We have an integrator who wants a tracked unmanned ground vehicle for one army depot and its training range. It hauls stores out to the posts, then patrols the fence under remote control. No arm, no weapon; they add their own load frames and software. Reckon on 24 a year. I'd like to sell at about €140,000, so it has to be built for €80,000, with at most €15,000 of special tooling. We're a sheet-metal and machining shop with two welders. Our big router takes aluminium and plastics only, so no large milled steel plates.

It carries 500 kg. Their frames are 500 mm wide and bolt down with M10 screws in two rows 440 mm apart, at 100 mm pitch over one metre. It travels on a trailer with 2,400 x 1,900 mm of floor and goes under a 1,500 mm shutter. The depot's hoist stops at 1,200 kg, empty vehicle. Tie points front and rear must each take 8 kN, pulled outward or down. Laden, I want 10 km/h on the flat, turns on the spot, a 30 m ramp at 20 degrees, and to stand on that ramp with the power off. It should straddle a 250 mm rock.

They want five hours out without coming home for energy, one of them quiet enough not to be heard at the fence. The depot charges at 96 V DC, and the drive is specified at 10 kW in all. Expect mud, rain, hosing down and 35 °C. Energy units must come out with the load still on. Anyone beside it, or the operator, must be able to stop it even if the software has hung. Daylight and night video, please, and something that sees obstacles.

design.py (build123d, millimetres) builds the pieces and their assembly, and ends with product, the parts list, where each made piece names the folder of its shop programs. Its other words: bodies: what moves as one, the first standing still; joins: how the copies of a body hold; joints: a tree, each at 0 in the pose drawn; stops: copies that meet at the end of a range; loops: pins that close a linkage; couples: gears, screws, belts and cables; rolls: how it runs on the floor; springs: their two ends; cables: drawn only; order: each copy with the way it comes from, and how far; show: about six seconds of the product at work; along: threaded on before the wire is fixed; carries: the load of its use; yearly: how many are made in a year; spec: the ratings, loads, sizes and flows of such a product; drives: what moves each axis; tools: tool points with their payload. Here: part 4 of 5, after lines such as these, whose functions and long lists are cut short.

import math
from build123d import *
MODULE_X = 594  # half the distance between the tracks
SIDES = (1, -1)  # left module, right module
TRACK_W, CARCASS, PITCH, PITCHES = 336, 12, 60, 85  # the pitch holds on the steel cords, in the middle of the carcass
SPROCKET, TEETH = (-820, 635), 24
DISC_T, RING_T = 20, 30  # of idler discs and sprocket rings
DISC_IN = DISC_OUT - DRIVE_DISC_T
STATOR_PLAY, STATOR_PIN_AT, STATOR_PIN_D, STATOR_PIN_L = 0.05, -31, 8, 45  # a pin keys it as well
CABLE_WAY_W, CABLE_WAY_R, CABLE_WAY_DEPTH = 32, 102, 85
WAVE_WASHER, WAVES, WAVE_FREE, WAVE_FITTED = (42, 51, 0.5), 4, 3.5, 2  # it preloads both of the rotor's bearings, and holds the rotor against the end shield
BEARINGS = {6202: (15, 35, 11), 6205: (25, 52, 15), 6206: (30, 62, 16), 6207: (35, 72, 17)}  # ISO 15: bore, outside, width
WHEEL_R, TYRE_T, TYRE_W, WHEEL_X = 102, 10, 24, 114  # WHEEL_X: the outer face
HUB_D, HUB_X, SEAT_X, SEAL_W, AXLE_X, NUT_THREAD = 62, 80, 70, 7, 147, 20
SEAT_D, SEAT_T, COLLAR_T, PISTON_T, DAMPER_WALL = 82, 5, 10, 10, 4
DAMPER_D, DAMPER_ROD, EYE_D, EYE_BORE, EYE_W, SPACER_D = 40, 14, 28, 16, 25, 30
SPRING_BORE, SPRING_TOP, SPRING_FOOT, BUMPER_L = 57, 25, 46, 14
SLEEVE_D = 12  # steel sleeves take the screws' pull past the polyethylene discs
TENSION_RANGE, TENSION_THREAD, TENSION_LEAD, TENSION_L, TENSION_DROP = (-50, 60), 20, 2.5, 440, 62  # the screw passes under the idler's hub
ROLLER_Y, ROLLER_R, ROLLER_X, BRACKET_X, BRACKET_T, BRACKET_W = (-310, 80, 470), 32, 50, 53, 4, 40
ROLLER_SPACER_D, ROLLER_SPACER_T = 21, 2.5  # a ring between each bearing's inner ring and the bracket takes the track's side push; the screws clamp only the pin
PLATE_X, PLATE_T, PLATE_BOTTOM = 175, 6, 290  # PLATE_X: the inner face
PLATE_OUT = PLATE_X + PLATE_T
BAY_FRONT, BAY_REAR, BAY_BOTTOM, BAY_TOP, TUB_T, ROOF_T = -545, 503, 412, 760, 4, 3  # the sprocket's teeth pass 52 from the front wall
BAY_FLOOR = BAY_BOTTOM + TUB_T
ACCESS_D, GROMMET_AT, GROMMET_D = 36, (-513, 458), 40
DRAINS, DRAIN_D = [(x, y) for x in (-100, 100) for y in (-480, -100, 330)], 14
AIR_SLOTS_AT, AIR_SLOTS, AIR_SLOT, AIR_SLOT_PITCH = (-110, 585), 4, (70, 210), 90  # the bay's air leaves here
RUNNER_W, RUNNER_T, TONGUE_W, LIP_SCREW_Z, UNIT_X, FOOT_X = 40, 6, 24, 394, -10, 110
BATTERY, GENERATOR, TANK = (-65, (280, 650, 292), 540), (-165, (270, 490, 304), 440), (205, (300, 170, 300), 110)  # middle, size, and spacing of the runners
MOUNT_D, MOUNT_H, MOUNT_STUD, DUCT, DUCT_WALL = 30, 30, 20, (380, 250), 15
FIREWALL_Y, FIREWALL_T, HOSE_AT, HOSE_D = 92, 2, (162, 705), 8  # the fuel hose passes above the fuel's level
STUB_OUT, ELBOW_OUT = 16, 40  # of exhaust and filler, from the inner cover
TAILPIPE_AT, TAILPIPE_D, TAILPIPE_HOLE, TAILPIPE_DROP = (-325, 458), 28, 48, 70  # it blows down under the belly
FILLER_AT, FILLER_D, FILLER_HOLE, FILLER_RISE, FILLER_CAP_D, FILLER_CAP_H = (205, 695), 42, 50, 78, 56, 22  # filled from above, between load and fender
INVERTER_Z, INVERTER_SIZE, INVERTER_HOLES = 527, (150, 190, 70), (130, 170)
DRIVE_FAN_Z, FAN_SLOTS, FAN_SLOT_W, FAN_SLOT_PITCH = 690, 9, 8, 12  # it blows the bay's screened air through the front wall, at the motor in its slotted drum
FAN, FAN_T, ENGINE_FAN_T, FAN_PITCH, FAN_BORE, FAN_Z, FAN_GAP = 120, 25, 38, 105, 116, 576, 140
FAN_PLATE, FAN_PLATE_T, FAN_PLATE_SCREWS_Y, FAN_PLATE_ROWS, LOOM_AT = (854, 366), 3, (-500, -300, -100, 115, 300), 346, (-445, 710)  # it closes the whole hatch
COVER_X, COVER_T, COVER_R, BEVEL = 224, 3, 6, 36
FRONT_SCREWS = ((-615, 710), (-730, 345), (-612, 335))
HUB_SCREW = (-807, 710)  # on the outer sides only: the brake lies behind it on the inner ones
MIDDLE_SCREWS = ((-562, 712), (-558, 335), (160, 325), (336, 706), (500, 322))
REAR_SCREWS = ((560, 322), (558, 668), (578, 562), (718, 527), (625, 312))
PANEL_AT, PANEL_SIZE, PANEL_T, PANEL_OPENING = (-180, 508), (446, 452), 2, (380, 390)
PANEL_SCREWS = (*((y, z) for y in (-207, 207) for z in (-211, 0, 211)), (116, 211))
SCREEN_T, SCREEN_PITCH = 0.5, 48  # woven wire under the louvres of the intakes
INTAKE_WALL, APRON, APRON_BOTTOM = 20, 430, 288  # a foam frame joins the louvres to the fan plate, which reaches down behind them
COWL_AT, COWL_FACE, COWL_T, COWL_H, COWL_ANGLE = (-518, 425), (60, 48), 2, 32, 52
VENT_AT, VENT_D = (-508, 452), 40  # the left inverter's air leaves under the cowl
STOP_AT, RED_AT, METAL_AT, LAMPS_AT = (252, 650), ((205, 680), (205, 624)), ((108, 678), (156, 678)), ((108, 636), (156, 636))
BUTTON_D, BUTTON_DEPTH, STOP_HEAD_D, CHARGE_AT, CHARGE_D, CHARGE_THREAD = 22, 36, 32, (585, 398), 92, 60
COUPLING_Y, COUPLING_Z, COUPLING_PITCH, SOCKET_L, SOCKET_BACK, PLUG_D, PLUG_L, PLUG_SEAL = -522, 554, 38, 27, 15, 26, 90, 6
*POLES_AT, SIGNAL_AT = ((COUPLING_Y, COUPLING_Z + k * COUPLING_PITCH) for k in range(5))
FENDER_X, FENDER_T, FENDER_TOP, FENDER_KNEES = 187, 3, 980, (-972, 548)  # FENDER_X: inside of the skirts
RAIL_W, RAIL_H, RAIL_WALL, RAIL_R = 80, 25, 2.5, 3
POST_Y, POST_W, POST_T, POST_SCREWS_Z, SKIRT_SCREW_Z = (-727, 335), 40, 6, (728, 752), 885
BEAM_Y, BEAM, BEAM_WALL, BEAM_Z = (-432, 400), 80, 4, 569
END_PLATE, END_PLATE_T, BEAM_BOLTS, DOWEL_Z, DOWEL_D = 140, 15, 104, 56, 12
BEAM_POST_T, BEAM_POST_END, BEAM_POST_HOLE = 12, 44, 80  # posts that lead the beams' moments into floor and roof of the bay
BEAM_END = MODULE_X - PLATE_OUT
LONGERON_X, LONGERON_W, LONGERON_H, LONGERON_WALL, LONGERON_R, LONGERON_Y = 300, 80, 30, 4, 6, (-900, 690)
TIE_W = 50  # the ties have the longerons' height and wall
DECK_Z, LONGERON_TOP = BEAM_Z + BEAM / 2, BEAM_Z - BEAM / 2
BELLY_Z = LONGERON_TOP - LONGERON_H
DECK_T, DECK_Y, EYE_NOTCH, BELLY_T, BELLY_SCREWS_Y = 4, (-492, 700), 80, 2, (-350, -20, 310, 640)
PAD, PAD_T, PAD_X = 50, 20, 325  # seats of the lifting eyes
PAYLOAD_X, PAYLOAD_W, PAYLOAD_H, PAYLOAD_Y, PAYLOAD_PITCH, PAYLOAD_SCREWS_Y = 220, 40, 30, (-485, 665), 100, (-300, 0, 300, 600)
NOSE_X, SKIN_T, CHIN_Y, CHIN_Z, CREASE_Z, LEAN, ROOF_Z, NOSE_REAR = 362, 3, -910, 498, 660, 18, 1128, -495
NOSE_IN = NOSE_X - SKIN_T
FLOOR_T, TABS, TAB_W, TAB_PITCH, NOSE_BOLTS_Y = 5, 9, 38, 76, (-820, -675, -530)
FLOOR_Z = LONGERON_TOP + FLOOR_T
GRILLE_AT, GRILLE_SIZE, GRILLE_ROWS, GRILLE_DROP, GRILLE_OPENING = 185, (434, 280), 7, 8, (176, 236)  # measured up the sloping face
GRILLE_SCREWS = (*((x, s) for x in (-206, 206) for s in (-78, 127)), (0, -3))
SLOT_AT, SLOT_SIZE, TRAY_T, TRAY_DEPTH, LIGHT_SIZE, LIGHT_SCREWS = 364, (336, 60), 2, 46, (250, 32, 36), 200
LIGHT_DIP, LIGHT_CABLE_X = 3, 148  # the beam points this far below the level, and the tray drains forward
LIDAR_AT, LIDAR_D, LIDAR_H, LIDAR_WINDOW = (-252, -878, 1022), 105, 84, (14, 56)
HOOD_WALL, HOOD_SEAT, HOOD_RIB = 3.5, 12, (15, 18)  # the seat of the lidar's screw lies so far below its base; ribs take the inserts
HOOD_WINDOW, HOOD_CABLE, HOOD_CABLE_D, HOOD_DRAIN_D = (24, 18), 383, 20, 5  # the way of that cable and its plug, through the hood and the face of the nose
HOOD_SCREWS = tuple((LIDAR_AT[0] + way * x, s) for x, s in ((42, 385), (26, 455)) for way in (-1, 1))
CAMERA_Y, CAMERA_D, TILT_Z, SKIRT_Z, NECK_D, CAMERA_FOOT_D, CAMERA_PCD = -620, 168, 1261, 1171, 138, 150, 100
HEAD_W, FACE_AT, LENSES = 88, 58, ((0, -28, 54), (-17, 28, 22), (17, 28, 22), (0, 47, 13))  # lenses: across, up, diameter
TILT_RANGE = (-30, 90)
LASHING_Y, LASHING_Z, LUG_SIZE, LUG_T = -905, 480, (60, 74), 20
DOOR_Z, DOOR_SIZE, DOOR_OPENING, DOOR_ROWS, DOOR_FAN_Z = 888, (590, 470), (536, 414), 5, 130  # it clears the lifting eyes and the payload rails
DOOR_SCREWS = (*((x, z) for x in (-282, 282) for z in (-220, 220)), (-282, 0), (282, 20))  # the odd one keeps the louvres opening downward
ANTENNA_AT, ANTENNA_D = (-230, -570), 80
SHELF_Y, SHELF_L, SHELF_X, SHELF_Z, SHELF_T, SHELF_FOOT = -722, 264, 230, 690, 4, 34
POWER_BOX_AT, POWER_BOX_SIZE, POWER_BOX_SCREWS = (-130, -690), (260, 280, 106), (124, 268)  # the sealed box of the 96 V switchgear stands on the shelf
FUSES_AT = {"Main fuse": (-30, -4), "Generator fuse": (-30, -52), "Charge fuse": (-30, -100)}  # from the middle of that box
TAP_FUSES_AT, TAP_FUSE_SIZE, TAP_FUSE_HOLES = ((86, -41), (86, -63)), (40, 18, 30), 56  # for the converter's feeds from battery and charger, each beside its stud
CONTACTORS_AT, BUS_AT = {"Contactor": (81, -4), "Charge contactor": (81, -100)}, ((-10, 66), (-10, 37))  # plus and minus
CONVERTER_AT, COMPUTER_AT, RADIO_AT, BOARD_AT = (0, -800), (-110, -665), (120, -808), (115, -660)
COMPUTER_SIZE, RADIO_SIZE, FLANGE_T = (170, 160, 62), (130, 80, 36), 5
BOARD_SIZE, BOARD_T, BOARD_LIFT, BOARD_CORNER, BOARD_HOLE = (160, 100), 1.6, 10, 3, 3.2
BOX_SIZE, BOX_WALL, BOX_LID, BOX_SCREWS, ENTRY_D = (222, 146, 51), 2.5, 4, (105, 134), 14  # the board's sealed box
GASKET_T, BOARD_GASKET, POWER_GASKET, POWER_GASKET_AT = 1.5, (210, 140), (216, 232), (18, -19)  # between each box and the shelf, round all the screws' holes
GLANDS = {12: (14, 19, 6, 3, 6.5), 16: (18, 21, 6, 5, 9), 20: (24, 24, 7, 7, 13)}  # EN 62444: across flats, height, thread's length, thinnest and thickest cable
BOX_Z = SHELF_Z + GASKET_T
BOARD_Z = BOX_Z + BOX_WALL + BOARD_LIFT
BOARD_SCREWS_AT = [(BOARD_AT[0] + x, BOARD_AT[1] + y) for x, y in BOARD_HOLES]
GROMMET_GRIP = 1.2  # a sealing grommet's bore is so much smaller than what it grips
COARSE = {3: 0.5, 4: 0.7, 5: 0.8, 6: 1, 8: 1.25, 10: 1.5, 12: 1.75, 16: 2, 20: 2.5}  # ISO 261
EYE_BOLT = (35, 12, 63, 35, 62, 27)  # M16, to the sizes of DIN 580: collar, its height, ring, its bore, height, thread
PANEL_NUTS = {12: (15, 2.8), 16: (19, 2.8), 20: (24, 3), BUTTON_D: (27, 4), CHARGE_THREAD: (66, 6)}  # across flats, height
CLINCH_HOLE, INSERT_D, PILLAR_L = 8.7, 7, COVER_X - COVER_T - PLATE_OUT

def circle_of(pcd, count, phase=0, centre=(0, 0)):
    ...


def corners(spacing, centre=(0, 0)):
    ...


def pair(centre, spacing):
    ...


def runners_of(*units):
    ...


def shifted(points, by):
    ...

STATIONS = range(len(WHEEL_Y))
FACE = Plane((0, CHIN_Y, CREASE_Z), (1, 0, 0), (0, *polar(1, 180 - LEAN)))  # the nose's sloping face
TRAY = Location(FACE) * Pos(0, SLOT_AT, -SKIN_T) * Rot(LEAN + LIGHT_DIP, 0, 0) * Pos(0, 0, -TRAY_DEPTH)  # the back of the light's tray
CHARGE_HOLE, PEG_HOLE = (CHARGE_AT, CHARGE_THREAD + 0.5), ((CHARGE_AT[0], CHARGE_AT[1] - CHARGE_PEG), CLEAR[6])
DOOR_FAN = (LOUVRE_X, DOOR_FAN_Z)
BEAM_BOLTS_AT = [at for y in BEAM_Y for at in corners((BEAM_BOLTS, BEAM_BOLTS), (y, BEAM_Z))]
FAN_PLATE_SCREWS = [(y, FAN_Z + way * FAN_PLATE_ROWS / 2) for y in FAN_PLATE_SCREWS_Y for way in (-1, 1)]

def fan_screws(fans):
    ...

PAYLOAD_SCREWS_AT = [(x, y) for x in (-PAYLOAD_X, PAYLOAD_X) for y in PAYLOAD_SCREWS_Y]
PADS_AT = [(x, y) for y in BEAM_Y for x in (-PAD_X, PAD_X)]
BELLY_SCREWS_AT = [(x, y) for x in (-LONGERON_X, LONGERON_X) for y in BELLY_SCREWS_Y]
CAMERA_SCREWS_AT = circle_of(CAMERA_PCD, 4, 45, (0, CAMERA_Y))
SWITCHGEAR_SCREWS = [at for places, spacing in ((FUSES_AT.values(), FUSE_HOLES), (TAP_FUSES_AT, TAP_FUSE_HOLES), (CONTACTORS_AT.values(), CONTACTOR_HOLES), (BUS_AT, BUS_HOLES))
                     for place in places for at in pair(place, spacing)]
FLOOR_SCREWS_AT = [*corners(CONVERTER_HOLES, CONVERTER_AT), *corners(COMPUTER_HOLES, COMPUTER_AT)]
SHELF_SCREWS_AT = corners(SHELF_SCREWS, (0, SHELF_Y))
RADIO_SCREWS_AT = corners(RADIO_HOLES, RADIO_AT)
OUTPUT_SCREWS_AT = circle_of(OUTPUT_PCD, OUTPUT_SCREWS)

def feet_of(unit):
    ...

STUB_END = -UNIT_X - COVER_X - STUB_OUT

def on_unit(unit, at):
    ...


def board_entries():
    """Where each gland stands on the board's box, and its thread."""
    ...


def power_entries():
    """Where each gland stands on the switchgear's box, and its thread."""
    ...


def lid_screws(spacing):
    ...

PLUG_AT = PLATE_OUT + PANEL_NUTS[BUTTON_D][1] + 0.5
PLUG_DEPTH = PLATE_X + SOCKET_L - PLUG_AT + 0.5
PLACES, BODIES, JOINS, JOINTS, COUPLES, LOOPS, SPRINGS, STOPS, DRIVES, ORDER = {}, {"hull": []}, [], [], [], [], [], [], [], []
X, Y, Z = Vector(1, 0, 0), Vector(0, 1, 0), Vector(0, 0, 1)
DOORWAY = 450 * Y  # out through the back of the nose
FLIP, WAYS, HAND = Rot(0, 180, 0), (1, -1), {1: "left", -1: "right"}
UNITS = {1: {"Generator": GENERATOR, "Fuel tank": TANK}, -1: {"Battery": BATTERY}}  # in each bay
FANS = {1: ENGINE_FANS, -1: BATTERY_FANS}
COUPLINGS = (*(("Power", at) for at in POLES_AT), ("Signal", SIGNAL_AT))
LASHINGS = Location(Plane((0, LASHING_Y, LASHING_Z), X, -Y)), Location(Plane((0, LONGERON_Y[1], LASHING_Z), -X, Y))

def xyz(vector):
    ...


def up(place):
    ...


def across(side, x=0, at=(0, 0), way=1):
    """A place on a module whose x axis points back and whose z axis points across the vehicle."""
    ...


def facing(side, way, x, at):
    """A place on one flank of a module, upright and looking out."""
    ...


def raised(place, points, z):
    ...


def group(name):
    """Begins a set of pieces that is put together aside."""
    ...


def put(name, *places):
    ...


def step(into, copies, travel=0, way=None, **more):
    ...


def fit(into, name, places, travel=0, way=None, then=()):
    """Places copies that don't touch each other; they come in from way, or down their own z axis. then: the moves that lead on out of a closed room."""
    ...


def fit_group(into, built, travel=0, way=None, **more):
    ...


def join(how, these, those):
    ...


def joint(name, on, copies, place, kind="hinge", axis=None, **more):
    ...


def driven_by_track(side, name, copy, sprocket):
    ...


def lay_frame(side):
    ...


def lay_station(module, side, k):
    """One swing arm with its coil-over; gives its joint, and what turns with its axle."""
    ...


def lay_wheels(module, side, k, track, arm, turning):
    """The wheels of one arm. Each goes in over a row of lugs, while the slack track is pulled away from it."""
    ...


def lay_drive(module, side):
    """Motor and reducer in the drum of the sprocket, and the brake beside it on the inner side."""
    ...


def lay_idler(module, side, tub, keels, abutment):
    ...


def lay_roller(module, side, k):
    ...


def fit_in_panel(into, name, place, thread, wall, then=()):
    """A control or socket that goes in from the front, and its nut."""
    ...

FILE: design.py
def lay_covers(into, side, way):
    """The three covers of one flank, on their pillars."""
    outer, hand, flank = way == side, HAND[way], across(side, way * COVER_X)
    on = lambda points, x=COVER_X: [facing(side, way, x, at) for at in points]
    screws = [*FRONT_SCREWS, *([HUB_SCREW] if outer else []), *REAR_SCREWS, *MIDDLE_SCREWS]
    fit(into, "Cover pillar", on(screws, PLATE_OUT), 20)
    front, middle, rear = (group(f"{HAND[side]} module's {hand} {name}") for name in ("front cap", "cover", "rear cap"))
    cap, cover, tail = fit(front, f"Front cap {hand}", flank), fit(middle, f"{'Outer' if outer else 'Inner'} cover {hand}", flank), fit(rear, f"Rear cap {hand}", flank)
    if outer:
        if way > 0:
            join("weld", fit(middle, "Exhaust cowl", facing(side, way, COVER_X + COWL_H, COWL_AT) * FLIP, 20, X), cover)
        join("press", fit(middle, "Clinch nut M6", [at * FLIP for at in on(shifted(PANEL_SCREWS, PANEL_AT), COVER_X - COVER_T)], 20), cover)
        stop = facing(side, way, COVER_X, STOP_AT)
        step(middle, [*put("Stop button", stop), *put("Stop button head", stop * Pos(0, 0, 20))], 60, up(stop))
        fit(middle, f"Panel nut M{BUTTON_D}", stop * Pos(0, 0, -COVER_T) * FLIP, 50)
        if way > 0:
            for name, place in zip(("Red button", "Red button", "Metal button", "Metal button", "Red lamp", "Green lamp"), on((*RED_AT, *METAL_AT, *LAMPS_AT))):
                fit_in_panel(middle, name, place, BUTTON_D, COVER_T)
            fit_in_panel(rear, "Charging socket", facing(side, way, COVER_X, CHARGE_AT), CHARGE_THREAD, COVER_T)
    else:
        join("snap", fit(front, "Small hole plug", on([HUB_SCREW]), 20), cap)
        if way > 0:
            join("snap", fit(rear, "Large hole plug", on([CHARGE_AT]), 20) + fit(rear, "Small hole plug", on(PEG_HOLE[:1]), 20), tail)
        else:
            join("snap", fit(middle, "Filler grommet", on([FILLER_AT], COVER_X - COVER_T / 2), 20), cover)
    for aside in (front, middle, rear):
        if len(aside["steps"]) > 1:
            fit_group(into, aside, 80, way * X)
        else:
            step(into, aside["steps"][0]["put"], 80, way * X)
    fit(into, "Button screw M6x12", on(screws), 30)
    if outer:
        fit(into, "Intake screen", across(side, COVER_X if way > 0 else -COVER_X - SCREEN_T, PANEL_AT), 20, way * X)
        fit(into, f"Louvre panel {hand}", on([PANEL_AT], COVER_X + SCREEN_T), 20)
        fit(into, "Button screw M6x12", on(shifted(PANEL_SCREWS, PANEL_AT), COVER_X + SCREEN_T + PANEL_T), 30)


def lay_module(side):
    """A track module as it goes to the deck: frame, running gear, drive, track, fender and inner covers."""
    module, inward = group(f"{HAND[side]} module"), -side
    frame, tub, keels, abutment, plates, firewall = lay_frame(side)
    fit_group(module, frame)
    arms = [lay_station(module, side, k) for k in STATIONS]
    sprocket = lay_drive(module, side)
    wheels = [lay_idler(module, side, tub, keels, abutment), *(lay_roller(module, side, k) for k in range(len(ROLLER_Y)))]
    # The endless track goes on from the side before the road wheels, with the arms hanging and the idler drawn right in. With its lugs lifted clear of sprocket, idler, rollers and hubs at once,
    # it is still some 40 longer than the way round them. In the field the vehicle is jacked up, and the wheels come off by one nut each.
    track = step(module, put("Track", across(side)), in_place="wound")[0]
    for name, copy in (*wheels, *(lay_wheels(module, side, k, track, *arms[k]) for k in STATIONS)):
        driven_by_track(side, name, copy, sprocket)
    for way in WAYS:
        fit(module, "Fender post", [across(side, PLATE_OUT if way > 0 else -FENDER_X, (y, 0)) for y in POST_Y], 20, way * X)
        fit(module, "Button screw M6x12", [facing(side, way, FENDER_X, (y, z)) for y in POST_Y for z in POST_SCREWS_Z], 30)
    fender, centre = group(f"{HAND[side]} fender"), Pos(side * MODULE_X, 0, 0)
    deck = fit(fender, "Fender deck", centre)
    rails = [fit(fender, "Fender rail", centre * Pos(way * (FENDER_X - RAIL_W / 2), 0, FENDER_TOP - RAIL_H / 2), RAIL_W + 10, way * X)[0] for way in WAYS]
    for way, rail in zip(WAYS, rails):
        join("weld", fit(fender, "Fender skirt", across(side, FENDER_X if way > 0 else -FENDER_X - FENDER_T), 20, way * X), [*deck, rail])
    join("weld", rails, deck)
    fit_group(module, fender, 300, Z)
    for way in WAYS:
        fit(module, "Button screw M6x10", [facing(side, way, FENDER_X + FENDER_T, (y, SKIRT_SCREW_Z)) for y in POST_Y], 30)
    join("snap", fit(module, "Grommet", facing(side, inward, PLATE_X + PLATE_T / 2, GROMMET_AT), 20), plates[:1])
    for kind, at in COUPLINGS:
        fit(module, f"{kind} socket", facing(side, side, -PLATE_X, at), 50, then=[80 * Y, side * 400 * X])
        fit(module, f"Panel nut M{BUTTON_D}", facing(side, inward, PLATE_OUT, at), 30)
    if firewall:
        join("glue", fit(module, "Outlet seal", across(side, COVER_T - COVER_X), 60, -X), plates[:1])
        join("snap", fit(module, "Firewall grommet", Location(Plane((MODULE_X + HOSE_AT[0], FIREWALL_Y, HOSE_AT[1]), X, Y)), 20, then=[100 * X]), firewall)
        join("snap", fit(module, "Vent grommet", Pos(MODULE_X, 0, BAY_BOTTOM + TUB_T / 2) * Pos(DRAINS[-1]), 30, then=[-100 * Y, 200 * X]), tub)
    lay_covers(module, side, inward)
    return module


def fit_fans(into, name, places, depth, screw, wall):
    """Fans on the back of a sheet, with their screws through it; z = 0 of each place lies on that back."""
    fit(into, name, [at * Pos(0, 0, -depth) for at in places], 30, -up(places[0]))
    holes = [at * Pos(corner) for at in places for corner in corners((FAN_PITCH, FAN_PITCH))]
    fit(into, screw, [at * Pos(0, 0, wall) for at in holes], 60)
    fit(into, "Locknut M4", [at * Pos(0, 0, -depth) * FLIP for at in holes], 20)


def lay_unit(into, side, name, unit):
    """A unit on its runners. Their tongues enter the inner plate, and their lips are screwed to the sill."""
    aside, floor = group(f"{name.lower()} on its runners"), Pos(side * MODULE_X, unit[0], BAY_FLOOR) * Rot(0, 0, 90 - 90 * side)
    case, sprung = fit(aside, name, floor * Pos(UNIT_X, 0, RUNNER_T)), unit == GENERATOR
    feet = raised(floor * Pos(UNIT_X, 0), feet_of(unit), 0)
    if sprung:
        fit(aside, "Rubber mount", [at * Pos(0, 0, RUNNER_T) for at in feet], 40, -Z)
        join("glue", fit(aside, "Duct seal", facing(side, side, -PLATE_X, AIR_SLOTS_AT), 20, -X), case)
    fit(aside, "Runner", [floor * Pos(0, way * unit[2] / 2) for way in WAYS], 20, -Z)
    fit(aside, "Countersunk screw M8x12" if sprung else "Countersunk screw M8x20", [at * FLIP for at in feet], 30)
    fit_group(into, aside, 480, side * X)
    fit(into, "Cap screw M8x12", [facing(side, side, PLATE_OUT + RUNNER_T, (y, LIP_SCREW_Z)) for y in runners_of(unit)], 30)


def lay_bay(into, side):
    """Beam bolts, the drive's fan, inverter and energy stores, all through the outer plate; the fan plate shuts the hatch."""
    out, on = side * 400 * X, lambda points, x: [facing(side, side, x, at) for at in points]
    fit(into, "Cap screw M12x35", on(BEAM_BOLTS_AT, BEAM_POST_T - PLATE_X), 400)
    bulkhead = Location(Plane((side * MODULE_X, BAY_FRONT + TUB_T, INVERTER_Z), -X, Y))
    fan = bulkhead * Pos(0, DRIVE_FAN_Z - INVERTER_Z)
    fit(into, "Drive fan", fan, 80, then=[-40 * Z, out])
    fit(into, "Cap screw M4x45", raised(fan, fan_screws([(0, 0)]), ENGINE_FAN_T), 60, then=[-40 * Z, out])
    fit(into, "Inverter", bulkhead, 80, then=[out])
    fit(into, "Cap screw M6x16", raised(bulkhead, corners(INVERTER_HOLES), FLANGE_T), 90, then=[out])
    for name, unit in UNITS[side].items():
        lay_unit(into, side, name, unit)
    hatch = group(f"{HAND[side]} fan plate")
    if side > 0:
        filler = facing(side, -side, COVER_X, FILLER_AT)
        fit(into, "Tailpipe", facing(side, -side, COVER_X, TAILPIPE_AT), 30)
        fit(into, "Filler neck", filler, 30)
        fit(into, "Fuel cap", filler * Pos(0, FILLER_RISE, ELBOW_OUT) * Rot(-90, 0, 0), 30)
        plate = fit(hatch, "Engine fan plate", across(side, PLATE_OUT))
        fit_fans(hatch, "Engine fan", on(FANS[side], PLATE_OUT), ENGINE_FAN_T, "Cap screw M4x50", FAN_PLATE_T)
        join("glue", fit(hatch, "Vent ring", on([VENT_AT], PLATE_OUT + FAN_PLATE_T), 20), plate)
    else:
        plate = fit(hatch, "Fan plate", across(side, -PLATE_OUT - FAN_PLATE_T))
        fit_fans(hatch, "Fan", on(FANS[side], PLATE_OUT), FAN_T, "Cap screw M4x35", FAN_PLATE_T)
    join("snap", fit(hatch, "Loom grommet", on([LOOM_AT], PLATE_OUT + FAN_PLATE_T / 2), 20), plate)
    fit_group(into, hatch, 80, side * X)
    fit(into, "Cap screw M6x10", on(FAN_PLATE_SCREWS, PLATE_OUT + FAN_PLATE_T), 30)
    join("glue", fit(into, f"Intake seal {HAND[side]}", across(side, side * (PLATE_OUT + FAN_PLATE_T)), 60, side * X), plate)


def lay_deck_frame():
    frame = group("deck frame")
    longerons = fit(frame, "Longeron", Pos(LONGERON_X, 0, LONGERON_TOP - LONGERON_H / 2))
    beams = fit(frame, "Cross beam", [Pos(0, y, BEAM_Z) for y in BEAM_Y], 40)
    longerons += fit(frame, "Longeron", Pos(-LONGERON_X, 0, LONGERON_TOP - LONGERON_H / 2), 40, -Z)
    join("weld", longerons, beams)
    for y, beam in zip(BEAM_Y, beams):
        join("weld", fit(frame, "Eye pad", [Pos(x, y, DECK_Z) for x in (-PAD_X, PAD_X)], 20), [beam])
        for side in SIDES:
            place = Location(Plane((side * (BEAM_END - END_PLATE_T), y, BEAM_Z), side * Y, side * X))
            end = fit(frame, "Beam end", place, 20)
            join("weld", end, [beam])
            join("press", fit(frame, "Dowel", place * Pos(0, DOWEL_Z), 30), end)
    for name, ends in (("Mid bearer", beams), ("Tail bearer", beams[1:])):
        join("weld", fit(frame, name, [Pos(x, 0, DECK_Z) for x in (-PAYLOAD_X, PAYLOAD_X)], 60), ends)
    for eye in LASHINGS:
        tie = fit(frame, "Cross tie", Pos(0, (eye * Pos(0, 0, -LUG_T - TIE_W / 2)).position.Y, LONGERON_TOP - LONGERON_H / 2), 40, -Z)
        join("weld", tie, longerons + fit(frame, "Lashing lug", eye * Pos(0, 0, -LUG_T), 20))
    return frame


def lay_nose_shell():
    shell, face, behind = group("nose shell"), Location(FACE), Location(Plane((0, NOSE_REAR, 0), -X, Y))
    skin, wall = fit(shell, "Nose skin", Pos()), group("nose back")
    join("press", fit(shell, "Clinch nut M6", [at * FLIP for at in raised(face, shifted(GRILLE_SCREWS, (0, GRILLE_AT)), -SKIN_T)], 20), skin)
    floor = fit(shell, "Nose floor", Pos(0, 0, LONGERON_TOP), 40, Y)
    join("weld", fit(shell, "Light tray", TRAY, 20, -FACE.z_dir), skin)
    back = fit(wall, "Nose back", behind * Pos(0, 0, -SKIN_T))
    join("press", fit(wall, "Clinch nut M6", [at * FLIP for at in raised(behind, shifted(DOOR_SCREWS, (0, DOOR_Z)), -SKIN_T)], 20), back)
    fit_group(shell, wall, 20, Y)
    for way in WAYS:
        flank = fit(shell, "Nose side", Location(Plane((NOSE_IN if way > 0 else -NOSE_X, 0, 0), Y, X)), 20, way * X)
        join("weld", flank, skin + floor + back)
        for kind, at in COUPLINGS:
            join("snap", fit(shell, f"{kind} plug grommet", Location(Plane((way * (NOSE_X - SKIN_T / 2), *at), Y, way * X)), 20), flank)
        join("snap", fit(shell, "Key hole plug", Location(Plane((way * NOSE_IN, *FRONT_SCREWS[0]), Y, -way * X)), 100, then=[100 * Z, DOORWAY]), flank)
    join("weld", floor, skin + back)
    join("weld", back, skin)
    return shell


def fit_box(into, name, seat, entries):
    """A sealed box on its gasket, with a gland for each cable."""
    aside = group(name.lower())
    fit(aside, name, seat)
    for entry, size in entries:
        fit(aside, f"Cable gland M{size}", seat * entry, 20)
        fit(aside, f"Panel nut M{size}", seat * entry * Pos(0, 0, -BOX_WALL) * FLIP, 20, then=[120 * Z])
    fit(into, f"{name} gasket", seat * Pos(0, 0, -GASKET_T), 20)
    fit_group(into, aside, 120, Z)


def fit_lid(into, name, seat, size, spacing):
    fit(into, name, seat * Pos(0, 0, size[2]), 20)
    fit(into, "Cap screw M4x10", raised(seat, lid_screws(spacing), size[2] + BOX_LID), 20)


def lay_electronics(into):
    """What goes in at the door of the nose."""
    floor, top, boxes, shelf = Pos(0, 0, FLOOR_Z), Pos(0, 0, SHELF_Z), Pos(0, 0, BOX_Z), group("shelf")
    for name, at in (("Converter", CONVERTER_AT), ("Computer", COMPUTER_AT)):
        fit(into, name, floor * Pos(at), 155, then=[DOORWAY])
    fit(into, "Cap screw M5x10", raised(floor, FLOOR_SCREWS_AT, FLANGE_T), 165, then=[DOORWAY])
    fit(shelf, "Shelf", Pos())
    fit(shelf, "Radio", top * Pos(RADIO_AT), 20)
    fit(shelf, "Cap screw M4x10", raised(top, RADIO_SCREWS_AT, FLANGE_T), 30)
    fit_box(shelf, "Board box", boxes * Pos(BOARD_AT), board_entries())
    fit(shelf, "Board pillar", raised(boxes, BOARD_SCREWS_AT, BOX_WALL), 60)
    fit(shelf, "Controller board", Pos(*BOARD_AT, BOARD_Z), 60)
    fit(shelf, "Cap screw M3x6", raised(Pos(), BOARD_SCREWS_AT, BOARD_Z + BOARD_T), 60)
    fit_lid(shelf, "Box lid", boxes * Pos(BOARD_AT), BOX_SIZE, BOX_SCREWS)
    seat = boxes * Pos(POWER_BOX_AT)
    fit_box(shelf, "Power box", seat, power_entries())
    for name, at in (*FUSES_AT.items(), *(("Converter fuse", at) for at in TAP_FUSES_AT), *CONTACTORS_AT.items(), *(("Bus block", at) for at in BUS_AT)):
        fit(shelf, name, seat * Pos(*at, BOX_WALL), 55, then=[-6 * X, 65 * Z])
    fit(shelf, "Cap screw M5x16", raised(seat, SWITCHGEAR_SCREWS, BOX_WALL + FLANGE_T), 120)
    fit_lid(shelf, "Power box lid", seat, POWER_BOX_SIZE, POWER_BOX_SCREWS)
    fit_group(into, shelf, path=[xyz(45 * Y), xyz(152 * Z), xyz(DOORWAY)])
    for way in WAYS:
        fit(into, "Cap screw M5x10", raised(floor, [at for at in SHELF_SCREWS_AT if way * at[0] > 0], SHELF_T), 100, then=[way * 30 * X, 200 * Z, -way * 30 * X, DOORWAY])

def lay_sensors(into):
    face, inside = Location(FACE), lambda points, z: [at * FLIP for at in raised(Location(FACE), points, z)]
    lamp, seat, hood = TRAY * Pos(0, 0, TRAY_T), Pos(LIDAR_AT), group("lidar")
    for name, place in (("Roof grommet", Pos(0, CAMERA_Y, ROOF_Z - SKIN_T / 2)), ("Lidar grommet", face * Pos(LIDAR_AT[0], HOOD_CABLE, -SKIN_T / 2))):
        join("snap", fit(into, name, place, 20), ["Nose skin-1"])
    join("snap", fit(into, "Tray grommet", TRAY * Pos(LIGHT_CABLE_X, 0, TRAY_T / 2), 70), ["Light tray-1"])
    bar, lens = step(into, [*put("Light bar", lamp), *put("Light lens", lamp * Pos(0, 0, LIGHT_SIZE[2]))], 70, up(TRAY))
    join("glue", [lens], [bar])
    fit(into, "Cap screw M6x10", [at * FLIP for at in raised(TRAY, pair((0, 0), LIGHT_SCREWS), 0)], 30, then=[DOORWAY])
    shell = fit(hood, "Lidar hood", seat)
    join("press", fit(hood, "Insert M6", inside(HOOD_SCREWS, 0), 20), shell)  # knurled, and melted in with a hot tip
    step(hood, [*put("Lidar", seat), *put("Lidar window", seat)], 140, -Y)
    fit(hood, "Lidar screw", seat * Pos(0, 0, -HOOD_SEAT) * FLIP, 60)
    fit_group(into, hood, 60, FACE.z_dir)
    fit(into, "Cap screw M6x10", inside(HOOD_SCREWS, -SKIN_T), 70, then=[40 * X, DOORWAY])
    base, ball = Pos(0, CAMERA_Y, ROOF_Z), Pos(0, CAMERA_Y, TILT_Z)
    stand, yoke, head = put("Camera base", base), put("Camera yoke", ball), put("Camera head", ball)
    for x, z, d in LENSES:
        head += put(f"Camera lens {d}", ball * Location(Plane((x, 4 - FACE_AT, z), X, -Y)))
    step(into, stand + yoke + head, 40, Z)
    fit(into, "Cap screw M6x12", [Pos(*at, ROOF_Z - SKIN_T) * FLIP for at in CAMERA_SCREWS_AT], 100, then=[DOORWAY])
    joint("camera pan", "hull", yoke, ball)
    joint("camera tilt", "camera pan", head, ball, axis=-X, range=TILT_RANGE)
    DRIVES.extend({"joint": name, "by": by, "rated": torque, "peak": 2 * torque, "speed": 60} for name, by, torque in (("camera pan", stand + yoke, 1.5), ("camera tilt", yoke + head[:1], 0.8)))
    fit_in_panel(into, "Antenna", Pos(*ANTENNA_AT, ROOF_Z), BUTTON_D, SKIN_T, [DOORWAY])
    fit(into, "Grille screen", face * Pos(0, GRILLE_AT), 20)
    fit(into, "Nose grille", face * Pos(0, GRILLE_AT, SCREEN_T), 20)
    fit(into, "Button screw M6x12", raised(face, shifted(GRILLE_SCREWS, (0, GRILLE_AT)), SCREEN_T + PANEL_T), 30)


def lay_vehicle():
    vehicle = group("vehicle")
    fit_group(vehicle, lay_deck_frame())
    fit(vehicle, "Belly plate", Pos(0, 0, BELLY_Z - BELLY_T), 20, -Z)
    fit(vehicle, "Button screw M5x8", [Pos(*at, BELLY_Z - BELLY_T) * FLIP for at in BELLY_SCREWS_AT], 30)
    fit(vehicle, "Deck", Pos(), 150)
    fit(vehicle, "Payload rail", [Pos(x, 0, DECK_Z + DECK_T) for x in (-PAYLOAD_X, PAYLOAD_X)], 40)
    fit(vehicle, "Countersunk screw M8x45", [Pos(*at, DECK_Z + DECK_T + PAYLOAD_H) for at in PAYLOAD_SCREWS_AT], 50)
    for eye in LASHINGS:
        fit(vehicle, "Lashing eye", eye, 40)
    for side in SIDES:
        fit_group(vehicle, lay_module(side), 120, side * X)
        lay_bay(vehicle, side)
        lay_covers(vehicle, side, side)
    fit_group(vehicle, lay_nose_shell(), 520, Z)
    for side in SIDES:
        fit(vehicle, "Cap screw M5x12", [Pos(side * LONGERON_X, y, FLOOR_Z) for y in NOSE_BOLTS_Y], 200, then=[-side * 40 * X, DOORWAY])
    lay_electronics(vehicle)
    lay_sensors(vehicle)
    for side in SIDES:
        for kind, at in COUPLINGS:
            fit(vehicle, f"{kind} plug", facing(side, -side, PLUG_AT, at), 60, then=[(DOOR_Z - at[1]) * Z, -side * 100 * X, DOORWAY])
    door, place = group("door"), Location(Plane((0, NOSE_REAR, DOOR_Z), -X, Y))
    fit(door, "Nose door", place)
    fit(door, "Fan", place * Pos(DOOR_FAN) * FLIP, 30)
    fit(door, "Cap screw M4x35", raised(place, fan_screws([DOOR_FAN]), PANEL_T), 50)
    fit(door, "Locknut M4", [at * FLIP for at in raised(place, fan_screws([DOOR_FAN]), -FAN_T)], 20)
    fit_group(vehicle, door, 60, Y)
    fit(vehicle, "Button screw M6x12", raised(place, DOOR_SCREWS, PANEL_T), 30)
    fit(vehicle, "Lifting eye", [Pos(*at, DECK_Z + PAD_T) * Rot(0, 0, 90) for at in PADS_AT], 40)
    ORDER.extend(vehicle["steps"])


lay_vehicle()


# ======== Materials, bought pieces and wiring

GREEN, BLACK, SHEET, BAR, PLATE = "#5b7048 paint", "black paint", "aluminium 5052-H32", "aluminium 6061-T6", "structural steel S355"
MADE = (
    (SHEET, GREEN, ("Outer cover left", "Outer cover right", "Inner cover left", "Inner cover right", "Louvre panel left",
                    "Louvre panel right", "Exhaust cowl", "Fender skirt", "Fender deck", "Deck", "Belly plate", "Nose skin", "Nose side", "Nose floor", "Nose back", "Nose grille", "Nose door",
                    "Light tray", "Front cap left", "Front cap right", "Rear cap left", "Rear cap right")),
    (SHEET, "aluminium", ("Fan plate", "Engine fan plate", "Shelf")),
    ("aluminium 6063-T6", GREEN, ("Fender rail",)),
    (BAR, "aluminium", ("Road wheel", "Lead disc", "Disc cup", "Idler hub", "Motor housing", "Motor flange", "Steady housing", "Top roller", "Payload rail")),
    ("aluminium 7075-T6", "#6e6c66 anodised aluminium", ("Drive disc", "Sprocket ring")),
    (PLATE, BLACK, ("Inner plate", "Outer plate", "Keel", "Bay tub", "Bay roof", "Firewall", "Abutment", "Roller bracket", "Arm cheek", "Arm boss", "Arm hub", "Idler tube", "Slider cheek",
                    "Nut block", "Guide bar", "Drum", "Drum flange", "Cross beam", "Beam end", "Eye pad", "Longeron", "Keel web", "Beam post", "Mid bearer", "Tail bearer", "Cross tie",
                    "Lashing lug")),
    (PLATE, "zinc steel", ("Fender post", "Spring guide")),
    ("mild steel S235", "zinc steel", ("Runner",)),
    ("alloy steel 42CrMo4", "blackened steel", ("Wheel axle", "Idler axle", "Rotor shaft", "Stub shaft", "Damper spacer")),
    ("alloy steel 42CrMo4", "chrome", ("Pivot pin",)),
    ("steel C45", "blackened steel", ("End shield", "Roller pin")),
    ("spring steel", BLACK, ("Coil spring", "Corner spring", "Idler spring")),
    ("HDPE", "#4a4d52 plastic", ("Idler disc",)),
    ("rubber NR", "black rubber", ("Tyre",)),
    ("rubber EPDM", "black rubber", ("Board box gasket", "Power box gasket")),
    ("PA12", GREEN, ("Lidar hood",)),
    ("FR4", "green", ("Controller board",)),
)
STANDARDS = {"Cap screw": "ISO4762", "Button screw": "ISO7380", "Countersunk screw": "ISO10642", "Set screw": "ISO4026", "Nut": "ISO4032", "Locknut": "ISO10511", "Thin nut": "ISO4035",
             "Clinch nut": "CLINCH", "Washer": "ISO7089"}
GROMMETS = {  # hole, panel, bore
    "Grommet": (GROMMET_D, PLATE_T, GROMMET_D - 6), "Roof grommet": (GROMMET_D, SKIN_T, GROMMET_D - 6), "Loom grommet": (GROMMET_D, FAN_PLATE_T, GROMMET_D - 6),
    "Lidar grommet": (HOOD_CABLE_D, SKIN_T, 7), "Tray grommet": (ENTRY_D, TRAY_T, 6), "Firewall grommet": (ENTRY_D, FIREWALL_T, HOSE_D), "Vent grommet": (DRAIN_D, TUB_T, HOSE_D),
    "Filler grommet": (FILLER_HOLE, COVER_T, FILLER_D - GROMMET_GRIP),
    **{f"{kind} plug grommet": (PLUG_D + PLUG_SEAL, SKIN_T, PLUG_D - GROMMET_GRIP) for kind in ("Power", "Signal")},
}


def thread(male, d, start, end, pitch=None, at=(0, 0)):
    return {"male": male, "d": d, "pitch": pitch or COARSE[d], "from": xyz((*at, start)), "to": xyz((*at, end))}


def stub_thread(unit, at, d):
    return {"male": True, "d": d, "pitch": 2, "from": xyz((STUB_END, *on_unit(unit, at))), "to": xyz((STUB_END + STUB_OUT, *on_unit(unit, at)))}


def bought(name, material, finish, grams, *threads):
    return {"bought": name, "material": material, "finish": finish, "grams": grams, **({"threads": list(threads)} if threads else {})}


def in_panel(name, material, finish, grams, size, depth, *threads):
    return bought(name, material, finish, grams, thread(True, size, 0, -depth, 1.5), *threads)


DAMPER, MOTOR, RESOLVER = "coil-over damper, 224 between eyes, 61 stroke, with ball eyes and bump stop", "frameless motor 160 x 60, 96 V 5 kW, 16 N m, 55 N m peak, 6000 rpm with weakened field, with thermistor", "frameless resolver 72 x 16"
BRAKE, REDUCER = "holding brake, spring-set, with sealing ring and cap, 32 N m, 6000 rpm, 24 V 40 W", "planetary hub reducer 40:1, 1500 N m, with tapered rollers, face seal and towing disconnect"
STOP, LIGHT, LIDAR = "sealed emergency stop 22 mm, IP67, 2 NC", "LED light bar 250, 24 V 36 W", "rotating lidar, 16 beams, 24 V 10 W, Ethernet"
CAMERA = "pan and tilt camera ball 168, 24 V 20 W, with servo motors, encoders and slip ring"
BOX, POWER_BOX = (f"sealed die-cast enclosure {length} x {width} x {height + BOX_LID}, IP66, with lid and gasket, drilled by its supplier" for length, width, height in (BOX_SIZE, POWER_BOX_SIZE))
BOUGHT = {
    "Track": {**bought(f"endless rubber track {TRACK_W} wide, {PITCHES} pitches of {PITCH}, steel cord", "rubber", "black rubber", 46000), "flexible": True},
    "Tension screw": {"bought": f"ROD M{TENSION_THREAD}x{TENSION_L}"},
    "Dowel": {"bought": f"ISO2338 {DOWEL_D}x20"},
    "Stator pin": {"bought": f"ISO2338 {STATOR_PIN_D}x{STATOR_PIN_L}"},
    "Locknut M16": bought("all-metal hexagon locknut DIN980 V M16, 16 high", "steel", "zinc steel", 35, thread(False, 16, 0, 16)),
    "Insert M6": {"bought": "INSERT M6x10"},
    **{f"Bearing {n} {part} ring": {"bought": f"BEARING {n}"} for n in (6202, 6205) for part in ("inner", "outer")},
    **{f"Bearing {n} {part} ring": bought(f"ball bearing {n}-2RS", "bearing steel 100Cr6", "steel", share * grams) for n, grams in ((6206, 200), (6207, 290)) for part, share in (("inner", 0.3), ("outer", 0.7))},
    "Wheel seal": bought("rotary shaft seal 35 x 52 x 7, type AS, nbr", "rubber", "black rubber", 18),
    "Idler seal": bought("rotary shaft seal 50 x 72 x 8, type AS, nbr", "rubber", "black rubber", 36),
    "Pivot bush": bought("flanged composite bush 30 x 34 x 26, flange 42", "mild steel strip with sintered bronze and PTFE lining", "tin-plated steel", 46),
    "Pivot seal": {**bought("V-ring seal V-50A, for shafts of 48 to 53, 9 wide and 7 as fitted, nbr", "rubber", "black rubber", 4), "flexible": True},
    "Thrust washer": bought("large washer ISO7093 M20, 60 x 4, stainless", "stainless steel 304", "stainless steel", 78),
    "Sleeve": bought(f"spacer sleeve {SLEEVE_D} x 8.4 x {DISC_T}, steel", "steel", "zinc steel", 9),
    "Roller spacer": bought(f"spacer ring {BEARINGS[6202][0]} x {ROLLER_SPACER_D} x {ROLLER_SPACER_T}, steel", "steel", "zinc steel", 3.3),
    "Wave washer": {**bought("wave spring washer {} x {} x {}".format(*WAVE_WASHER) + f", for a 6205 bearing, {WAVE_FREE} free, 200 N at {WAVE_FITTED}", "spring steel", "blackened steel", 2.6), "flexible": True},
    "Key": bought("parallel key DIN6885 A 8 x 7 x 20, steel C45", "steel C45", "bright steel", 8),
    "Flange bolt M8x30": bought("hexagon flange bolt DIN6921 M8x30", "steel", "zinc steel", 20, thread(True, 8, 0, -30)),
    "Lidar screw": bought("socket cap screw 1/4-20 x 3/4", "stainless steel 304", "stainless steel", 8, thread(True, 6.35, 0, -19, 1.27)),
    "Cover pillar": bought("male-female hexagon standoff M6 x 40 + 10, 10 across flats, steel", "steel", "zinc steel", 27, thread(True, 6, 0, -10), thread(False, 6, PILLAR_L, PILLAR_L - 12)),
    "Board pillar": bought("brass board pillar M3 x 10 + 8, male-female", "brass", "brass", 2, thread(True, 3, 0, -8), thread(False, 3, BOARD_LIFT, BOARD_LIFT - 6)),
    "Lifting eye": bought("eye bolt DIN580 M16, 700 kg, steel C15E, zinc-plated", "forged steel C15E", "zinc steel", 273, thread(True, 16, 0, -EYE_BOLT[5])),
    "Lashing eye": bought("high-strength eye bolt M16, grade 8, 4000 kg straight, 1000 kg across", "forged alloy steel", "zinc steel", 273, thread(True, 16, 0, -EYE_BOLT[5])),
    **{f"Panel nut M{d}": bought(f"hex lock nut M{d}x1.5", "brass", "nickel", grams, thread(False, d, 0, PANEL_NUTS[d][1], 1.5)) for d, grams in zip(PANEL_NUTS, (1.5, 2, 3.6, 8, 48))},
    "Small hole plug": bought("blanking plug 6.6 mm", "PA6", "#5b7048 plastic", 0.3),
    "Key hole plug": bought("blanking plug 20 mm", "PA6", "#5b7048 plastic", 1.6),
    "Large hole plug": bought("blanking plug 60.5 mm", "PA6", "#5b7048 plastic", 14),
    **{name: {**bought(f"sealing rubber grommet for a {hole} mm hole, {hole} x {bore:g}, {panel} mm panel, NBR", "rubber", "black rubber", round(hole * hole / 300)), "flexible": True}
       for name, (hole, panel, bore) in GROMMETS.items()},
    **{f"Cable gland M{size}": in_panel(f"brass cable gland M{size} x 1.5, cable {least} to {most} mm, IP68", "brass", "nickel", grams, size, length)
       for (size, (_, _, length, least, most)), grams in zip(GLANDS.items(), (15, 26, 47))},
    "Board box": bought(BOX, "aluminium", "aluminium", 520, *(thread(False, 4, BOX_SIZE[2], BOX_SIZE[2] - 10, at=at) for at in lid_screws(BOX_SCREWS))),
    "Box lid": bought(BOX, "aluminium", "aluminium", 280),
    "Power box": bought(POWER_BOX, "aluminium", "aluminium", 1380, *(thread(False, 4, POWER_BOX_SIZE[2], POWER_BOX_SIZE[2] - 10, at=at) for at in lid_screws(POWER_BOX_SCREWS))),
    "Power box lid": bought(POWER_BOX, "aluminium", "aluminium", 730),
    "Damper body": bought(DAMPER, "steel", BLACK, 620, thread(True, DAMPER_D, COLLAR_T - SPRING_TOP, -60, 1.5)),
    "Damper rod": bought(DAMPER, "steel", "chrome", 440),
    "Bump stop": bought(DAMPER, "rubber", "black rubber", 9),
    "Spring collar": bought("slotted spring collar M40x1.5", BAR, "aluminium", 56, thread(False, DAMPER_D, 0, COLLAR_T, 1.5)),
    "Stator": bought(MOTOR, "laminated silicon steel", "steel", 5200),
    "Inner winding": bought(MOTOR, "copper, potted", "copper", 900),
    "Outer winding": bought(MOTOR, "copper, potted", "copper", 900),
    "Rotor": bought("magnet rotor 99 x 64 for the frameless motor 160 x 60", "steel ring with neodymium magnets", "nickel", 2350),
    "Resolver stator": bought(RESOLVER, "laminated silicon steel", "copper", 190),
    "Resolver rotor": bought("resolver rotor 50 x 16", "laminated silicon steel", "steel", 110),
    "Brake body": bought(BRAKE, "mild steel S235", "zinc steel", 3785),
    "Brake rotor": bought(BRAKE, "steel hub, aluminium disc with linings", "black linings", 415),
    "Reducer case": bought(REDUCER, "ductile iron", "dark grey paint", 17000),
    "Reducer input": bought(REDUCER, "steel", "steel", 750),
    "Reducer output": bought(REDUCER, "steel", "steel", 2800, *(thread(False, 10, DISC_IN, DISC_IN - 23, at=at) for at in OUTPUT_SCREWS_AT)),
    "Release pin": bought(REDUCER, "steel", "steel", 7),
    "Battery": bought("sealed lithium iron phosphate battery 96 V 10 kWh, IP67, with management board, fuse, contactor, insulation monitor, thermistors and wake input; a charger at its terminals wakes it too", "aluminium", "dark grey paint", 105000,
                      *(thread(False, 8, 0, 16, at=at) for at in feet_of(BATTERY))),
    "Generator": bought("petrol range extender 96 V DC 5 kW, 200 cm3 at 6000 rpm, with starter-generator, blower, fuel pump, silencer and stop input", "steel", "dark grey paint", 58000,
                        stub_thread(GENERATOR, TAILPIPE_AT, TAILPIPE_D), *(thread(False, 8, MOUNT_H, MOUNT_H + MOUNT_STUD + 2, at=at) for at in feet_of(GENERATOR))),
    "Rubber mount": bought("rubber buffer mount 30 x 30 M8, male-female", "rubber", "black rubber", 53, thread(True, 8, MOUNT_H, MOUNT_H + MOUNT_STUD), thread(False, 8, 0, 8)),
    "Duct seal": bought("self-adhesive silicone foam strip 15 x 40, laid as a frame 380 x 250", "foam", "black rubber", 170),
    **{f"Intake seal {hand}": bought("self-adhesive soft foam strip 20 x 50, with closed skin, laid as a frame 420 x 430", "foam", "black rubber", 70) for hand in HAND.values()},
    "Outlet seal": bought("self-adhesive soft silicone foam strip 15 x 55, laid as a frame 616 x 335", "foam", "black rubber", 270),
    **{name: bought(f"woven wire mesh 1.2 x 0.25, 68% open, cut to {width} x {height}", "stainless steel 304", "stainless steel", round(width * height / 1800))
       for name, (width, height) in (("Intake screen", PANEL_SIZE), ("Grille screen", GRILLE_SIZE))},
    "Vent ring": bought("self-adhesive foam ring 60 x 40 x 50", "foam", "black rubber", 8),
    "Tailpipe": bought("exhaust bend 28 with union nut M28x2", "stainless steel 304", "stainless steel", 220, thread(False, TAILPIPE_D, 3, STUB_OUT, 2)),
    "Fuel tank": bought("sealed fuel tank 13 l with dip pipe and roll-over vent valve, full", "aluminium", "aluminium", 13000,
                        stub_thread(TANK, FILLER_AT, FILLER_D), *(thread(False, 8, 0, 16, at=at) for at in feet_of(TANK))),
    "Filler neck": bought("fuel filler bend 42 with union nut M42x2 and sealing ring", "aluminium", GREEN, 130, thread(False, FILLER_D, 3, STUB_OUT, 2),
                          {"male": True, "d": FILLER_D, "pitch": 2, "from": [0, FILLER_RISE, ELBOW_OUT], "to": [0, FILLER_RISE - 14, ELBOW_OUT]}),
    "Fuel cap": bought("fluted fuel cap M42x2 with sealing ring", "aluminium", GREEN, 80, thread(False, FILLER_D, 0, -14, 2)),
    "Inverter": bought("sealed motor inverter 96 V, 80 A, 160 A peak, IP67, with CAN, resolver and enable input", "aluminium", "aluminium", 2900),
    **{name: bought(f"fuse {amps} A 150 V DC in a covered holder", "PA6", "black plastic", 300) for name, amps in (("Main fuse", 160), ("Generator fuse", 80), ("Charge fuse", 50))},
    "Converter fuse": bought("fuse 10 A 150 V DC in a covered holder", "PA6", "black plastic", 40),
    "Contactor": bought("sealed DC contactor 500 A, coil 24 V, with precharge relay", "PA6", "black plastic", 450),
    "Charge contactor": bought("sealed DC contactor 100 A, coil 24 V", "PA6", "black plastic", 350),
    "Bus block": bought("covered bus bar 500 A, on insulators", "copper", "black plastic", 350),
    "Converter": bought("isolated DC converter 96 V to 24 V, 500 W, IP67, with two inputs behind blocking diodes", "aluminium", "aluminium", 1900),
    "Computer": bought("fanless vehicle computer 24 V 45 W, IP67, with inertial sensor and Ethernet switch", "aluminium", "dark grey paint", 2200),
    "Radio": bought("sealed data radio with satellite receiver and radio stop, IP67, 24 V 12 W", "aluminium", "dark grey paint", 550),
    "Fan": bought("sealed fan 120, IP68, 24 V 4 W", "pbt, glass-filled", "black plastic", 172),
    "Drive fan": bought("sealed fan 120 x 38, IP68, 24 V 12 W, 260 m3/h", "pbt, glass-filled", "black plastic", 290),
    "Engine fan": bought("sealed high-pressure fan 120 x 38, IP68, 24 V 22 W, 340 m3/h", "pbt, glass-filled", "black plastic", 300),
    "Stop button": in_panel(STOP, "PA6", "black plastic", 42, BUTTON_D, BUTTON_DEPTH),
    "Stop button head": bought(STOP, "PA6", "red plastic", 14),
    "Red button": in_panel("sealed push button 22 mm, IP67, red, 24 V 5 A", "PA6", "red plastic", 40, BUTTON_D, BUTTON_DEPTH),
    "Metal button": in_panel("panel push button 22 mm, latching, raised, 5 A", "stainless steel 304", "stainless steel", 38, BUTTON_D, 30),
    "Red lamp": in_panel("signal lamp 22 mm, LED, 24 V, red", "PC", "red plastic", 20, BUTTON_D, BUTTON_DEPTH),
    "Green lamp": in_panel("signal lamp 22 mm, LED, 24 V, green", "PC", "#20b060 plastic", 20, BUTTON_D, BUTTON_DEPTH),
    "Charging socket": in_panel("charging socket 120 V DC 50 A, with pilot contact, locating peg and screw cap", "aluminium", "stainless steel", 420, CHARGE_THREAD, 30),
    "Power socket": in_panel("sealed single-pole socket M22, 150 A, for 25 mm2, touch-proof, keyed for its own plug", "PA6-GF30", "orange plastic", 55, BUTTON_D, SOCKET_L),
    "Signal socket": in_panel("sealed keyed socket M22, 26 poles, 7.5 A", "aluminium", "nickel", 45, BUTTON_D, SOCKET_L),
    "Power plug": bought("sealed single-pole plug M22, 150 A, for 25 mm2, touch-proof, keyed, with long sleeve", "PA6-GF30", "orange plastic", 85, thread(False, BUTTON_D, 0, PLUG_DEPTH, 1.5)),
    "Signal plug": bought("sealed keyed plug M22, 26 poles, 7.5 A, with long sleeve", "aluminium", "nickel", 80, thread(False, BUTTON_D, 0, PLUG_DEPTH, 1.5)),
    "Antenna": in_panel("low radio and satellite antenna 80", "ASA", "#5b7048 plastic", 140, BUTTON_D, 16),
    "Light bar": bought(LIGHT, "aluminium", "#1e2420 paint", 600, *(thread(False, 6, 0, 12, at=at) for at in pair((0, 0), LIGHT_SCREWS))),
    "Light lens": bought(LIGHT, "PC", "#39443a plastic", 13),
    "Lidar": bought(LIDAR, "aluminium", "aluminium", 800, thread(False, 6.35, 0, 9, 1.27)),
    "Lidar window": bought(LIDAR, "PC", "#10308c plastic", 60),
    "Camera base": bought(CAMERA, "aluminium", GREEN, 900, *(thread(False, 6, 0, 12, at=at) for at in circle_of(CAMERA_PCD, 4, 45))),
    "Camera yoke": bought(CAMERA, "aluminium", GREEN, 1500),
    "Camera head": bought(CAMERA, "aluminium", "#46573a paint", 1600),
    **{f"Camera lens {d}": bought(CAMERA, "glass", "#141c2c plastic", round(d * d / 170)) for d in {lens[2] for lens in LENSES}},
}
PIECES = {
    **{name: {"folder": name.lower().replace(" ", "_"), "material": material, "finish": finish} for material, finish, names in MADE for name in names},
    **{name: {"bought": f"{STANDARDS[kind]} {size}"} for name in PLACES for kind, _, size in [name.rpartition(" ")] if kind in STANDARDS and size[0] == "M"},
    **BOUGHT,
}
for name in ("Wheel axle", "Idler axle"):
    PIECES[name]["threads"] = [thread(True, NUT_THREAD, way * (WHEEL_X - 1), way * AXLE_X) for way in WAYS]


def cable(d, *way, finish="black rubber"):
    """A cable along straight runs, with rounded corners."""
    points, through = [Vector(p) for p in way], []
    for k, (a, b) in enumerate(zip(points, points[1:])):
        along = (b - a).normalized()
        bend = along * min(3 * d, (b - a).length * (0.9 if k in (0, len(points) - 2) else 0.48))
        through += [["hull", xyz(p), xyz(along)] for p in (a + bend if k else a, b - bend if k < len(points) - 2 else b)]
    return {"d": d, "finish": finish, "through": through}


def module_cables(side):
    """Points are (outward from the module's middle, y, z)."""
    run = lambda d, *way, **more: cable(d, *((side * (MODULE_X + u), y, z) for u, y, z in way), **more)
    heavy = lambda d, *way: run(d, *way, finish="orange rubber")
    (sy, sz), (gy, gz), (cy, cz), (ly, lz), (plus, minus, third, fourth) = SPROCKET, GROMMET_AT, SIGNAL_AT, LOOM_AT, (z for _, z in POLES_AT)
    (middle, size, _), fans = next(iter(UNITS[side].values())), FANS[side][:2] + FANS[side][:1:-1]
    gap, socket, store, fan, cavity = 16 - COVER_X, SOCKET_BACK - PLATE_X, middle - size[1] / 2, PLATE_X - 2, COVER_X - 25
    inverter, over = 20 - INVERTER_SIZE[0] / 2, PANEL_AT[1] + PANEL_OPENING[1] / 2 + INTAKE_WALL + 11
    from_socket = lambda dy, dz, u: ((socket, cy + dy, cz + dz), (u, cy + dy, cz + dz))
    from_loom = lambda u, dy, dz: ((u, ly + dy, lz + dz), (u, ly + dy + 50, over + dz))  # out through the fan plate, and up over the intake's frame

    def chain(d, u, places, across_each):
        rims = [(Vector(a), Vector(b), (Vector(b) - Vector(a)).normalized() * across_each / 2) for a, b in zip(places, places[1:])]
        return [run(d, (u, (a + rim).X, (a + rim).Y), (u, (b - rim).X, (b - rim).Y)) for a, b, rim in rims]

    cables = [
        *(heavy(8, (-98, sy + 75, sz + k), (-98, sy + CABLE_WAY_R, sz + k), (gap - k, sy + CABLE_WAY_R, sz + k), (gap - k, gy + k, gz + 6), (inverter, gy + k, gz + 6)) for k in (-8, 0, 8)),
        run(3, (-112, sy + 41, sz - 14), (-112, sy + 99, sz - 14), (-192, sy + 99, sz - 14), (-192, gy - 8, gz - 8), (inverter, gy - 8, gz - 8)),  # resolver
        run(4, *from_socket(5, -6, -143), (-143, gy + 24, cz - 40), (-143, gy + 24, gz + 10), (-143, gy + 6, gz - 9), (-200, gy + 6, gz - 9), (-200, gy - 60, gz - 9), (-194, sy + 54, sz - 51)),  # brake
        *(heavy(11, (socket, cy, z), (inverter, cy, z)) for z in (plus, minus)),
        *(heavy(11, (socket, cy, z), (-108, cy, z), (-108, store, z)) for z in ([third] if side > 0 else [third, fourth])),
        run(5, *from_socket(7, -1, -131), (-131, store, cz - 1)),
        run(6, *from_socket(-3, -6, -78), (-78, cy - 3, minus + 20), (inverter, cy - 3, minus + 20)),
        run(3, *from_socket(-7, 1, -FAN / 2)),  # the drive's fan
        run(6, *from_socket(1, 0, -119), (-119, ly + 6, lz - 5), *from_loom(cavity, 6, -5), (cavity, STOP_AT[0], over - 5), (cavity, STOP_AT[0], STOP_AT[1] + BUTTON_D / 2)),
        run(4, *from_socket(-3, 7, -100), (-100, ly - 30, over), (fan, ly - 30, over), (fan, ly - 30, fans[0][1]), (fan, fans[0][0] - FAN / 2, fans[0][1])),
        *chain(4, fan, fans, FAN),
    ]
    if side > 0:
        (charge_y, charge_z), (hose_u, hose_z), (vent_u, vent_y) = CHARGE_AT, HOSE_AT, DRAINS[-1]
        to_charger = lambda u, dy, dz: (*from_loom(u, dy, dz), (u, BEAM_Y[1] + dz, over + dz), (u, BEAM_Y[1] + dz, charge_z + dz), (u, charge_y - CHARGE_THREAD / 2, charge_z + dz))
        cables += [
            *chain(3, 200, (STOP_AT, RED_AT[0], METAL_AT[1], METAL_AT[0], LAMPS_AT[0], LAMPS_AT[1], RED_AT[1]), BUTTON_D),
            heavy(11, (-100, store, minus - 12), (-100, cy + 16, minus - 12), (inverter, cy + 16, minus - 12)),  # the generator's minus, and the charger's, go on the inverter's minus stud
            heavy(8, (inverter, cy + 20, minus + 6), (-85, cy + 20, minus + 6), (-80, ly - 5, lz - 5), *to_charger(cavity + 9, -5, -5)),
            heavy(8, (socket, cy, fourth), (-97, cy, fourth), (-97, ly - 5, lz + 5), *to_charger(cavity + 9, -5, 5)),
            run(5, *from_socket(4, 6, -119), (-119, ly + 6, lz + 5), *to_charger(cavity, 6, 5)),  # pilot and bond
            run(HOSE_D, (UNIT_X + TANK[1][0] / 2, FIREWALL_Y + 70, hose_z), (hose_u, FIREWALL_Y + 70, hose_z), (hose_u, FIREWALL_Y - 70, hose_z), (UNIT_X + GENERATOR[1][0] / 2, FIREWALL_Y - 70, hose_z)),  # fuel
            run(HOSE_D, (vent_u, TANK[0] + TANK[1][1] / 2, hose_z), (vent_u, vent_y, hose_z), (vent_u, vent_y, BAY_BOTTOM - 30)),  # the tank breathes under the floor
        ]
    return cables


PLUG_END, RISER_Y, BOARD_REAR = MODULE_X - PLUG_AT - PLUG_L, SHELF_Y - SHELF_L / 2 - 18, BOARD_AT[1] + BOARD_SIZE[1] / 2
